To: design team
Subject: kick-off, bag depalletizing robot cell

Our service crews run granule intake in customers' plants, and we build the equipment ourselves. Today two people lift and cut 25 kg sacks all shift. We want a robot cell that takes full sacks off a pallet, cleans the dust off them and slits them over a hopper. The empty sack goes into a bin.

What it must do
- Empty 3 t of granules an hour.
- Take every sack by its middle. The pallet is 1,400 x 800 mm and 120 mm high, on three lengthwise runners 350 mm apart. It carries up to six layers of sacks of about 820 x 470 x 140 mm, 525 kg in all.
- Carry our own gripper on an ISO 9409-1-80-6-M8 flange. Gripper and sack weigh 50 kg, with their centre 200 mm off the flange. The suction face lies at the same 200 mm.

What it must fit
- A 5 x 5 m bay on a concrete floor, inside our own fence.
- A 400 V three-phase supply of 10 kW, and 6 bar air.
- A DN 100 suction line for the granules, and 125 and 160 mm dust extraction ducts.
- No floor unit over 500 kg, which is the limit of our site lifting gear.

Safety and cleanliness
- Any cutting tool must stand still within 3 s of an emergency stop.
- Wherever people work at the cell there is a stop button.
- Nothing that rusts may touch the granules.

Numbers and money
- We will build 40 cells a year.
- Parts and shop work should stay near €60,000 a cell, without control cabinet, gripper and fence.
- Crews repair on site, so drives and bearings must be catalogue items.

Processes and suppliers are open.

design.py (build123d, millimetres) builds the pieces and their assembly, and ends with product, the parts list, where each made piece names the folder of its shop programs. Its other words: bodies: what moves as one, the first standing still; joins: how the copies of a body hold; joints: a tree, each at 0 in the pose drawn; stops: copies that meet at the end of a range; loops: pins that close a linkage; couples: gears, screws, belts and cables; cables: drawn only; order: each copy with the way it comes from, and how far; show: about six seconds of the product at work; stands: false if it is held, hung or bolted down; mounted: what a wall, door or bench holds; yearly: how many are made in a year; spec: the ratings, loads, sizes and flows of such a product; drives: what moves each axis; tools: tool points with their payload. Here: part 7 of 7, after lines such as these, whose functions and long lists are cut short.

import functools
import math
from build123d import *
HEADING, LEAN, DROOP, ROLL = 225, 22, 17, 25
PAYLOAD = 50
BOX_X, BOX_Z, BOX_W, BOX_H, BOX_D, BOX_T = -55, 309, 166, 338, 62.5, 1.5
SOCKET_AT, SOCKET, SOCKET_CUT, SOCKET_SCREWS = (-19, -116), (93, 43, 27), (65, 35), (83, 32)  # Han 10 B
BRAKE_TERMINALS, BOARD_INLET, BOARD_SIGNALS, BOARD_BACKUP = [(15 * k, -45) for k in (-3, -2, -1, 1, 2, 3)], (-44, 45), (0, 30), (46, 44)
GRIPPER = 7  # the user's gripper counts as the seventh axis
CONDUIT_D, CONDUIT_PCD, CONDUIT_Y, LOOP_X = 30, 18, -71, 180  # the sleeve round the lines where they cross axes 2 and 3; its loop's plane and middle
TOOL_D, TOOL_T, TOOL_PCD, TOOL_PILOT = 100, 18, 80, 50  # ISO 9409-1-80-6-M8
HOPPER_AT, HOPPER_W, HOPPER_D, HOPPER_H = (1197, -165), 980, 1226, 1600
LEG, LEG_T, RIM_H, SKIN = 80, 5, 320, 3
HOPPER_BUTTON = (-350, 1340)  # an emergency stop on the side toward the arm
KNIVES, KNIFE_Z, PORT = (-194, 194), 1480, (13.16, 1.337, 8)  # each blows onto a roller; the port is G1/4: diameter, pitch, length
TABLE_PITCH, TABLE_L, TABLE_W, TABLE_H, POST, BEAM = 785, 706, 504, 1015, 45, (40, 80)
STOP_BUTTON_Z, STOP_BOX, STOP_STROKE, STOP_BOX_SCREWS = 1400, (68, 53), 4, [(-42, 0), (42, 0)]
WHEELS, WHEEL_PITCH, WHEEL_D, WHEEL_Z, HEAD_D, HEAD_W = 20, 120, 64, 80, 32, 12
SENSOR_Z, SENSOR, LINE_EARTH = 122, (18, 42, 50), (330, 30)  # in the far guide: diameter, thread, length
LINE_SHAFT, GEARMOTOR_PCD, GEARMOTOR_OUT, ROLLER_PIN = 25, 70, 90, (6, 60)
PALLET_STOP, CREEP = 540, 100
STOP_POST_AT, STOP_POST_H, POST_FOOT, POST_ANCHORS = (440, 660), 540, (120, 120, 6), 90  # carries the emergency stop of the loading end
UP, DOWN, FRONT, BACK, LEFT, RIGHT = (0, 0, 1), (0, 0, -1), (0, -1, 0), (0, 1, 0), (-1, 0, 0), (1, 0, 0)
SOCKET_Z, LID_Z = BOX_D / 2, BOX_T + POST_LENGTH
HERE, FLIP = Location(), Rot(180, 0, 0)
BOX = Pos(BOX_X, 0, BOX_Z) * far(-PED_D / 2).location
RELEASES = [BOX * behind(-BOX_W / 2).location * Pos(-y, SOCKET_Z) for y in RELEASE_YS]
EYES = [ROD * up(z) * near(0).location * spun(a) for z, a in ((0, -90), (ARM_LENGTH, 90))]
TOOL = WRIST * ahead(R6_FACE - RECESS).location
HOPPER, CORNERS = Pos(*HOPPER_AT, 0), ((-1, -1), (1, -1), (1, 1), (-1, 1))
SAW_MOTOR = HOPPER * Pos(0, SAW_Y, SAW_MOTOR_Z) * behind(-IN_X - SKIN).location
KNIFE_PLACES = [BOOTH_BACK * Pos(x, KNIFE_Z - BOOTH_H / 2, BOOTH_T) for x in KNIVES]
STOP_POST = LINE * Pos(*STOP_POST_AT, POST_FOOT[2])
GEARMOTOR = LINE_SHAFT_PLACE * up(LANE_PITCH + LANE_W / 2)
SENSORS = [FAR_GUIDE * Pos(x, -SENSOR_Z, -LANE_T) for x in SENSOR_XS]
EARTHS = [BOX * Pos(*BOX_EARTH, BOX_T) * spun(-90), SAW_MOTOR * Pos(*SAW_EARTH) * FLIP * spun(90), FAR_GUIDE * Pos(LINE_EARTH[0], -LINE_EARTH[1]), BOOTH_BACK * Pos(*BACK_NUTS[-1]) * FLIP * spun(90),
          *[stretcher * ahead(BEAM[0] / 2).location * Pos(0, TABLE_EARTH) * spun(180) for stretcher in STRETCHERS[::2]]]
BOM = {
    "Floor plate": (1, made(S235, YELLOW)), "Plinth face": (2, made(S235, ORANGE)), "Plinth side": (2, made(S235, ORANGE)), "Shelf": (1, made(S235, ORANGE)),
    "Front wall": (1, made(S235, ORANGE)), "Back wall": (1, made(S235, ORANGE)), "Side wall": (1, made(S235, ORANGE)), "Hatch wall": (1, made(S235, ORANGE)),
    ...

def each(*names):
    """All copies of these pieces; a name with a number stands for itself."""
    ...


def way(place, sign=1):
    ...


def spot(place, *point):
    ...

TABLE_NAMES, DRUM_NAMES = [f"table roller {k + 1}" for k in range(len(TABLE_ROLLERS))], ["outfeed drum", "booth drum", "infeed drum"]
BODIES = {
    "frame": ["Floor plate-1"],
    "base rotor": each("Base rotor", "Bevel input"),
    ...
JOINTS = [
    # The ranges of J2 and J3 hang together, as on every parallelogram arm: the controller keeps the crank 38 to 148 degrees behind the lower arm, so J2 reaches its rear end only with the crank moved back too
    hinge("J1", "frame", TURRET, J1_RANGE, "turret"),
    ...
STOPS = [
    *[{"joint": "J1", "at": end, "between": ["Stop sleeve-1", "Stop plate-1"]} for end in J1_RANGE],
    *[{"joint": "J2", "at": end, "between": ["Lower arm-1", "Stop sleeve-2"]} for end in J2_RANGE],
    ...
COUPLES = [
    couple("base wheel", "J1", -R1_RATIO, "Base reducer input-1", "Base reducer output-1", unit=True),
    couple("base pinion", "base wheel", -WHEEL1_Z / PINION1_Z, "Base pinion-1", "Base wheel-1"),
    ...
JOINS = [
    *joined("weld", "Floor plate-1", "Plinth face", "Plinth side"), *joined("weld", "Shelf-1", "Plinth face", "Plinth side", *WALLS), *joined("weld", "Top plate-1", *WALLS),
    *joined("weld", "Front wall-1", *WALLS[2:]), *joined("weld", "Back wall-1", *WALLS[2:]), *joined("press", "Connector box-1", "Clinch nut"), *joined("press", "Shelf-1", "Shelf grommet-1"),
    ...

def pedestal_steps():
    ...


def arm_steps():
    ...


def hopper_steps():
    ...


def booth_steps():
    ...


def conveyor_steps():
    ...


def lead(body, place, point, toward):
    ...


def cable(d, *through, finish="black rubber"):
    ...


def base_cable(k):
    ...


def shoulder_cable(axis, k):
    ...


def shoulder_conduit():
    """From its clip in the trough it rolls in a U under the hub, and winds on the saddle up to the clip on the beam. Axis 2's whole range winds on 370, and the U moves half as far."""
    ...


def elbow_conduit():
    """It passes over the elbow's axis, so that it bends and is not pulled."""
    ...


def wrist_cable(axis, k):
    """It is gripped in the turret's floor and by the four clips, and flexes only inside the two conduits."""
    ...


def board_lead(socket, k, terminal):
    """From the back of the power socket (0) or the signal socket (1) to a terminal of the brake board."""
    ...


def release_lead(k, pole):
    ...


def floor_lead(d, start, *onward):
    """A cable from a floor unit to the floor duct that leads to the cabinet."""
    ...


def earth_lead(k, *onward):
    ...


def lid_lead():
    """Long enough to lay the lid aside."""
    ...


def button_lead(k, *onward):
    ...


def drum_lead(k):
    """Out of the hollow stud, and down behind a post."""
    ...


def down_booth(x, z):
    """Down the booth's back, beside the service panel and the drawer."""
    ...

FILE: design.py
# Supply, all from the control cabinet, which is left out and holds the main switch and the breakers. Its two-channel stop circuit takes in, in series, the emergency stops
# at the loading end, on the hopper and on the booth, and the gate of the user's fence round arm and disc. It stops every drive, the conveyor's too.
# A stop is of category 1: the drives brake, and then lose their torque and the supply of the spring brakes, which a key switch gives back for the release buttons.
# The disc's brake alone stops it in 2 s (0.25 kg m2, 840 rpm, 12.5 N m), and the gate stays locked until it stands.
#   400 V, 7 kW, six servo drives -> power socket (16 A) -> motors 1 to 3 (4 x 1.5 + 2 x 0.75 mm2, 9 A, 27 A for 3 s) and 4 to 6 (4 x 0.75 + 2 x 0.5 mm2, 2.6 A, 8 A peak)
#   24 V, 4 A -> signal socket -> brake board (5 A fuse, six drivers, each worked by the controller or its release button) -> each motor's brake, by the pair in its power cable
#   5 V, 0.6 A, and serial data -> signal socket -> each motor's absolute encoder; 3.6 V from the board's cell, behind a diode, keeps their count
#   400 V, 2 A and 1.1 A, two inverters -> disc motor and conveyor gearmotor;  24 V, 1.2 A and 0.8 A, by a contactor of the stop circuit -> their brakes, by a pair in each motor's cable
#   24 V, 3 x 2.5 A, three drive cards -> drum motors;  24 V, 0.1 A -> three emergency stops -> the stop circuit's two inputs
#   24 V, 0.3 A -> pallet sensors -> two inputs: the first slows the conveyor to 30 mm/s, the second stops it and drops its brake
#   24 V, 2 A, and six signals -> signal socket -> tool socket on the gear case, for the user's gripper
#   6 bar air -> a valve in the cabinet -> two air knives;  6 bar air -> port under the connector box -> outlet on the gear case, for the gripper
#   Earth: a core in each motor's cable, and a lead of 4 mm2 to a screw of its own on the pedestal, the hopper, the conveyor, the booth and each table; one more joins the pedestal to the stud in the box's lid
# The brake pairs and the cell's wires branch off the motors' cables behind the sockets; their leads are drawn from there
CABLES = [
    base_cable(0), base_cable(1), *[board_lead(socket, k, terminal) for socket, terminals in enumerate((BRAKE_TERMINALS, (BOARD_INLET, BOARD_SIGNALS, BOARD_BACKUP))) for k, terminal in enumerate(terminals)],
    *[release_lead(k, pole) for k in range(len(RELEASES)) for pole in (-1, 1)],
    *[shoulder_cable(axis, k) for axis in (2, 3) for k in (0, 1)], *[wrist_cable(axis, k) for axis in (4, 5, 6, GRIPPER) for k in (0, 1)],
    floor_lead(10, lead("frame", SAW_MOTOR, (0, -103, -70), FRONT), ((HOPPER_AT[0] - 420, HOPPER_AT[1] + 530, 450), DOWN), ((HOPPER_AT[0] - 420, HOPPER_AT[1] + 560, 5), DOWN)),
    cable(10, lead("frame", GEARMOTOR, (175, -50, GEARMOTOR_OUT + 78), RIGHT), lead("frame", GEARMOTOR, (330, WHEEL_Z - 6, GEARMOTOR_OUT + 78), RIGHT), lead("frame", GEARMOTOR, (600, WHEEL_Z - 6, GEARMOTOR_OUT + 78), RIGHT)),
    *[cable(5, lead("frame", sensor, (0, 0, SENSOR[2]), UP), lead("frame", sensor, (-30, 60, 90), BACK), lead("frame", sensor, (-150, SENSOR_Z - 3, 90), LEFT)) for sensor in SENSORS],
    earth_lead(0, lead("frame", BOX, (14 - BOX_W / 2, SOCKET_AT[0] - 22, SOCKET_Z - 10), LEFT)),
    lid_lead(),
    earth_lead(1, lead("frame", HERE, (HOPPER_AT[0] - 465, HOPPER_AT[1] + 330, 450), DOWN), lead("frame", HERE, (HOPPER_AT[0] - 440, HOPPER_AT[1] + 540, 5), DOWN)),
    earth_lead(2, lead("frame", EARTHS[2], (120, LINE_EARTH[1] - 3, 60), RIGHT), lead("frame", EARTHS[2], (270, LINE_EARTH[1] - 3, 150), RIGHT)),
    *[earth_lead(k, lead("frame", EARTHS[k], (EARTHS[k].position.Z - 3, 0, 8), RIGHT)) for k in range(3, len(EARTHS))],
    *[drum_lead(k) for k in range(3)],
    button_lead(0, *down_booth(366, STOP_BUTTON_Z - 100)),
    button_lead(1, *[lead("frame", STOP_POST, (x, 0, z), DOWN) for x, z in ((70, STOP_POST_H), (POST / 2 + 4, STOP_POST_H - 150), (POST / 2 + 4, 60))], lead("frame", STOP_POST, (110, 0, -3), RIGHT)),
    button_lead(2, *[lead("frame", HOPPER, (-HOPPER_W / 2 - 4, LEG / 2 - HOPPER_D / 2, z), DOWN) for z in (HOPPER_BUTTON[1] - 150, 5)]),
    # Woven protective sleeve, over the lines where they cross axes 2 and 3
    cable(CONDUIT_D, *shoulder_conduit()), cable(CONDUIT_D, *elbow_conduit()),
    *[cable(10, lead("frame", knife, (0, 0, -20), DOWN), *down_booth(math.copysign(385, x), KNIFE_Z - 150), finish="blue plastic") for knife, x in zip(KNIFE_PLACES, KNIVES)],
]


def drive(joint, fixed, moving, rated, peak, speed, brake=True, **more):
    return {"joint": joint, "by": [fixed, moving], "rated": rated, "peak": peak, "speed": speed, "brake": brake, **more}


def show():
    """Only full bags ride on the rollers: the arm lays one on the infeed table, it runs under both air knives, out onto the far table and back, and the arm takes it up again.
    The arm lowers it onto the disc, drops the empty sack in the user's bin, and fetches the next from the pallet, which has come to its stop."""
    stations = [(2.6, 216, 34, -56, 94, -90, 390), (0.6, 216, 58, -33, 48, -90, 470), (0.6, 216, 34, -56, 94, -90, 510), (0.9, 144, 40, -72, 90, 0, PALLET_STOP), (0.4, 144, 48, -71, 81, 0, PALLET_STOP),
                (0.4, 144, 40, -72, 90, 0, PALLET_STOP), (1.2, 54.5, 34, -56, 94, 60, PALLET_STOP), (0.7, 54.5, 49, -9, 33, 60, PALLET_STOP)]
    time, steps = 0, []
    for seconds, j1, j2, j3, j5, j6, travel in stations:
        time += seconds
        turning = {"line shaft": int(math.degrees(2 * travel / WHEEL_D)), "disc": round(360 * time), **{name: 1440 for name in DRUM_NAMES}}
        steps.append({"move": {"J1": j1, "J2": j2, "J3": j3, "J4": -ROLL, "J5": j5, "J6": j6, **turning}, "seconds": seconds})
    return steps


product = {
    "name": "Bag depalletizing robot cell",
    "yearly": 40,
    "pieces": {name: piece if "bought" in piece else {"folder": name.lower().replace(" ", "_"), **piece} for name, (count, piece) in BOM.items()},
    "bodies": BODIES,
    "joins": JOINS,
    "joints": JOINTS,
    "stops": STOPS,
    "loops": [{"between": ["rod", "elbow"], "at": spot(EYES[1], 0, 0, 0), "axis": way(EYES[1])}],
    "couples": COUPLES,
    # Each rating is the lesser of motor x ratio x efficiency (0.65 to 0.85) and the reducer's own; the top speed of J2 takes 3500 rpm. J5 holds the payload level with its centre 200 off the flange.
    # The peaks are for emergency stops; in work the controller's ramps keep the tilting moments under 2450 N m at axis 1 and 980 N m at axis 4.
    "drives": [
        drive("J1", "Base motor-1", "Base rotor-1", 850, 2450, 104), drive("J2", "Shoulder motor-1", "Shoulder rotor-1", 1600, 4000, 104),
        drive("J3", "Elbow motor-1", "Elbow rotor-1", 680, 2040, 138, **{"with": "J2"}), drive("J4", "Wrist motor-1", "Wrist rotor-1", 157, 470, 295),
        drive("J5", "Wrist motor-2", "Wrist rotor-2", 155, 398, 223, **{"with": "J4"}), drive("J6", "Wrist motor-3", "Wrist rotor-3", 82, 178, 333, **{"with": "J5"}),
        drive("disc", "Disc motor-1", "Disc rotor-1", 8, 18, 5040), drive("line shaft", "Gearmotor-1", "Gearmotor output-1", 54, 90, 280),
        *[drive(name, f"Drum stator-{k + 1}", f"Drum shell-{k + 1}", 2, 5, 900, False) for k, name in enumerate(DRUM_NAMES)],
    ],
    "tools": [{"on": "Tool flange-1", "at": spot(TOOL, 0, 0, TOOL_T), "payload_kg": PAYLOAD}],
    "cables": CABLES,
    "order": [*pedestal_steps(), *arm_steps(), *hopper_steps(), *booth_steps(), *conveyor_steps()],
    "show": show(),
    "stands": False,
    # Floor anchors go through the floor plate, the lugs, the channels and the stop post's foot.
    "mounted": each("Floor plate", "Anchor lug", "Near channel", "Middle channel", "Far channel", "Post foot"),
    # The mass is an estimate, without the bags: arm with pedestal 350 kg, hopper 170, booth with tables 230, conveyor 160.
    "spec": {"grams": 910000, "volts": 400, "watts": 8300, "mates": [["Tool flange-1", "PCD 80"]]},
}
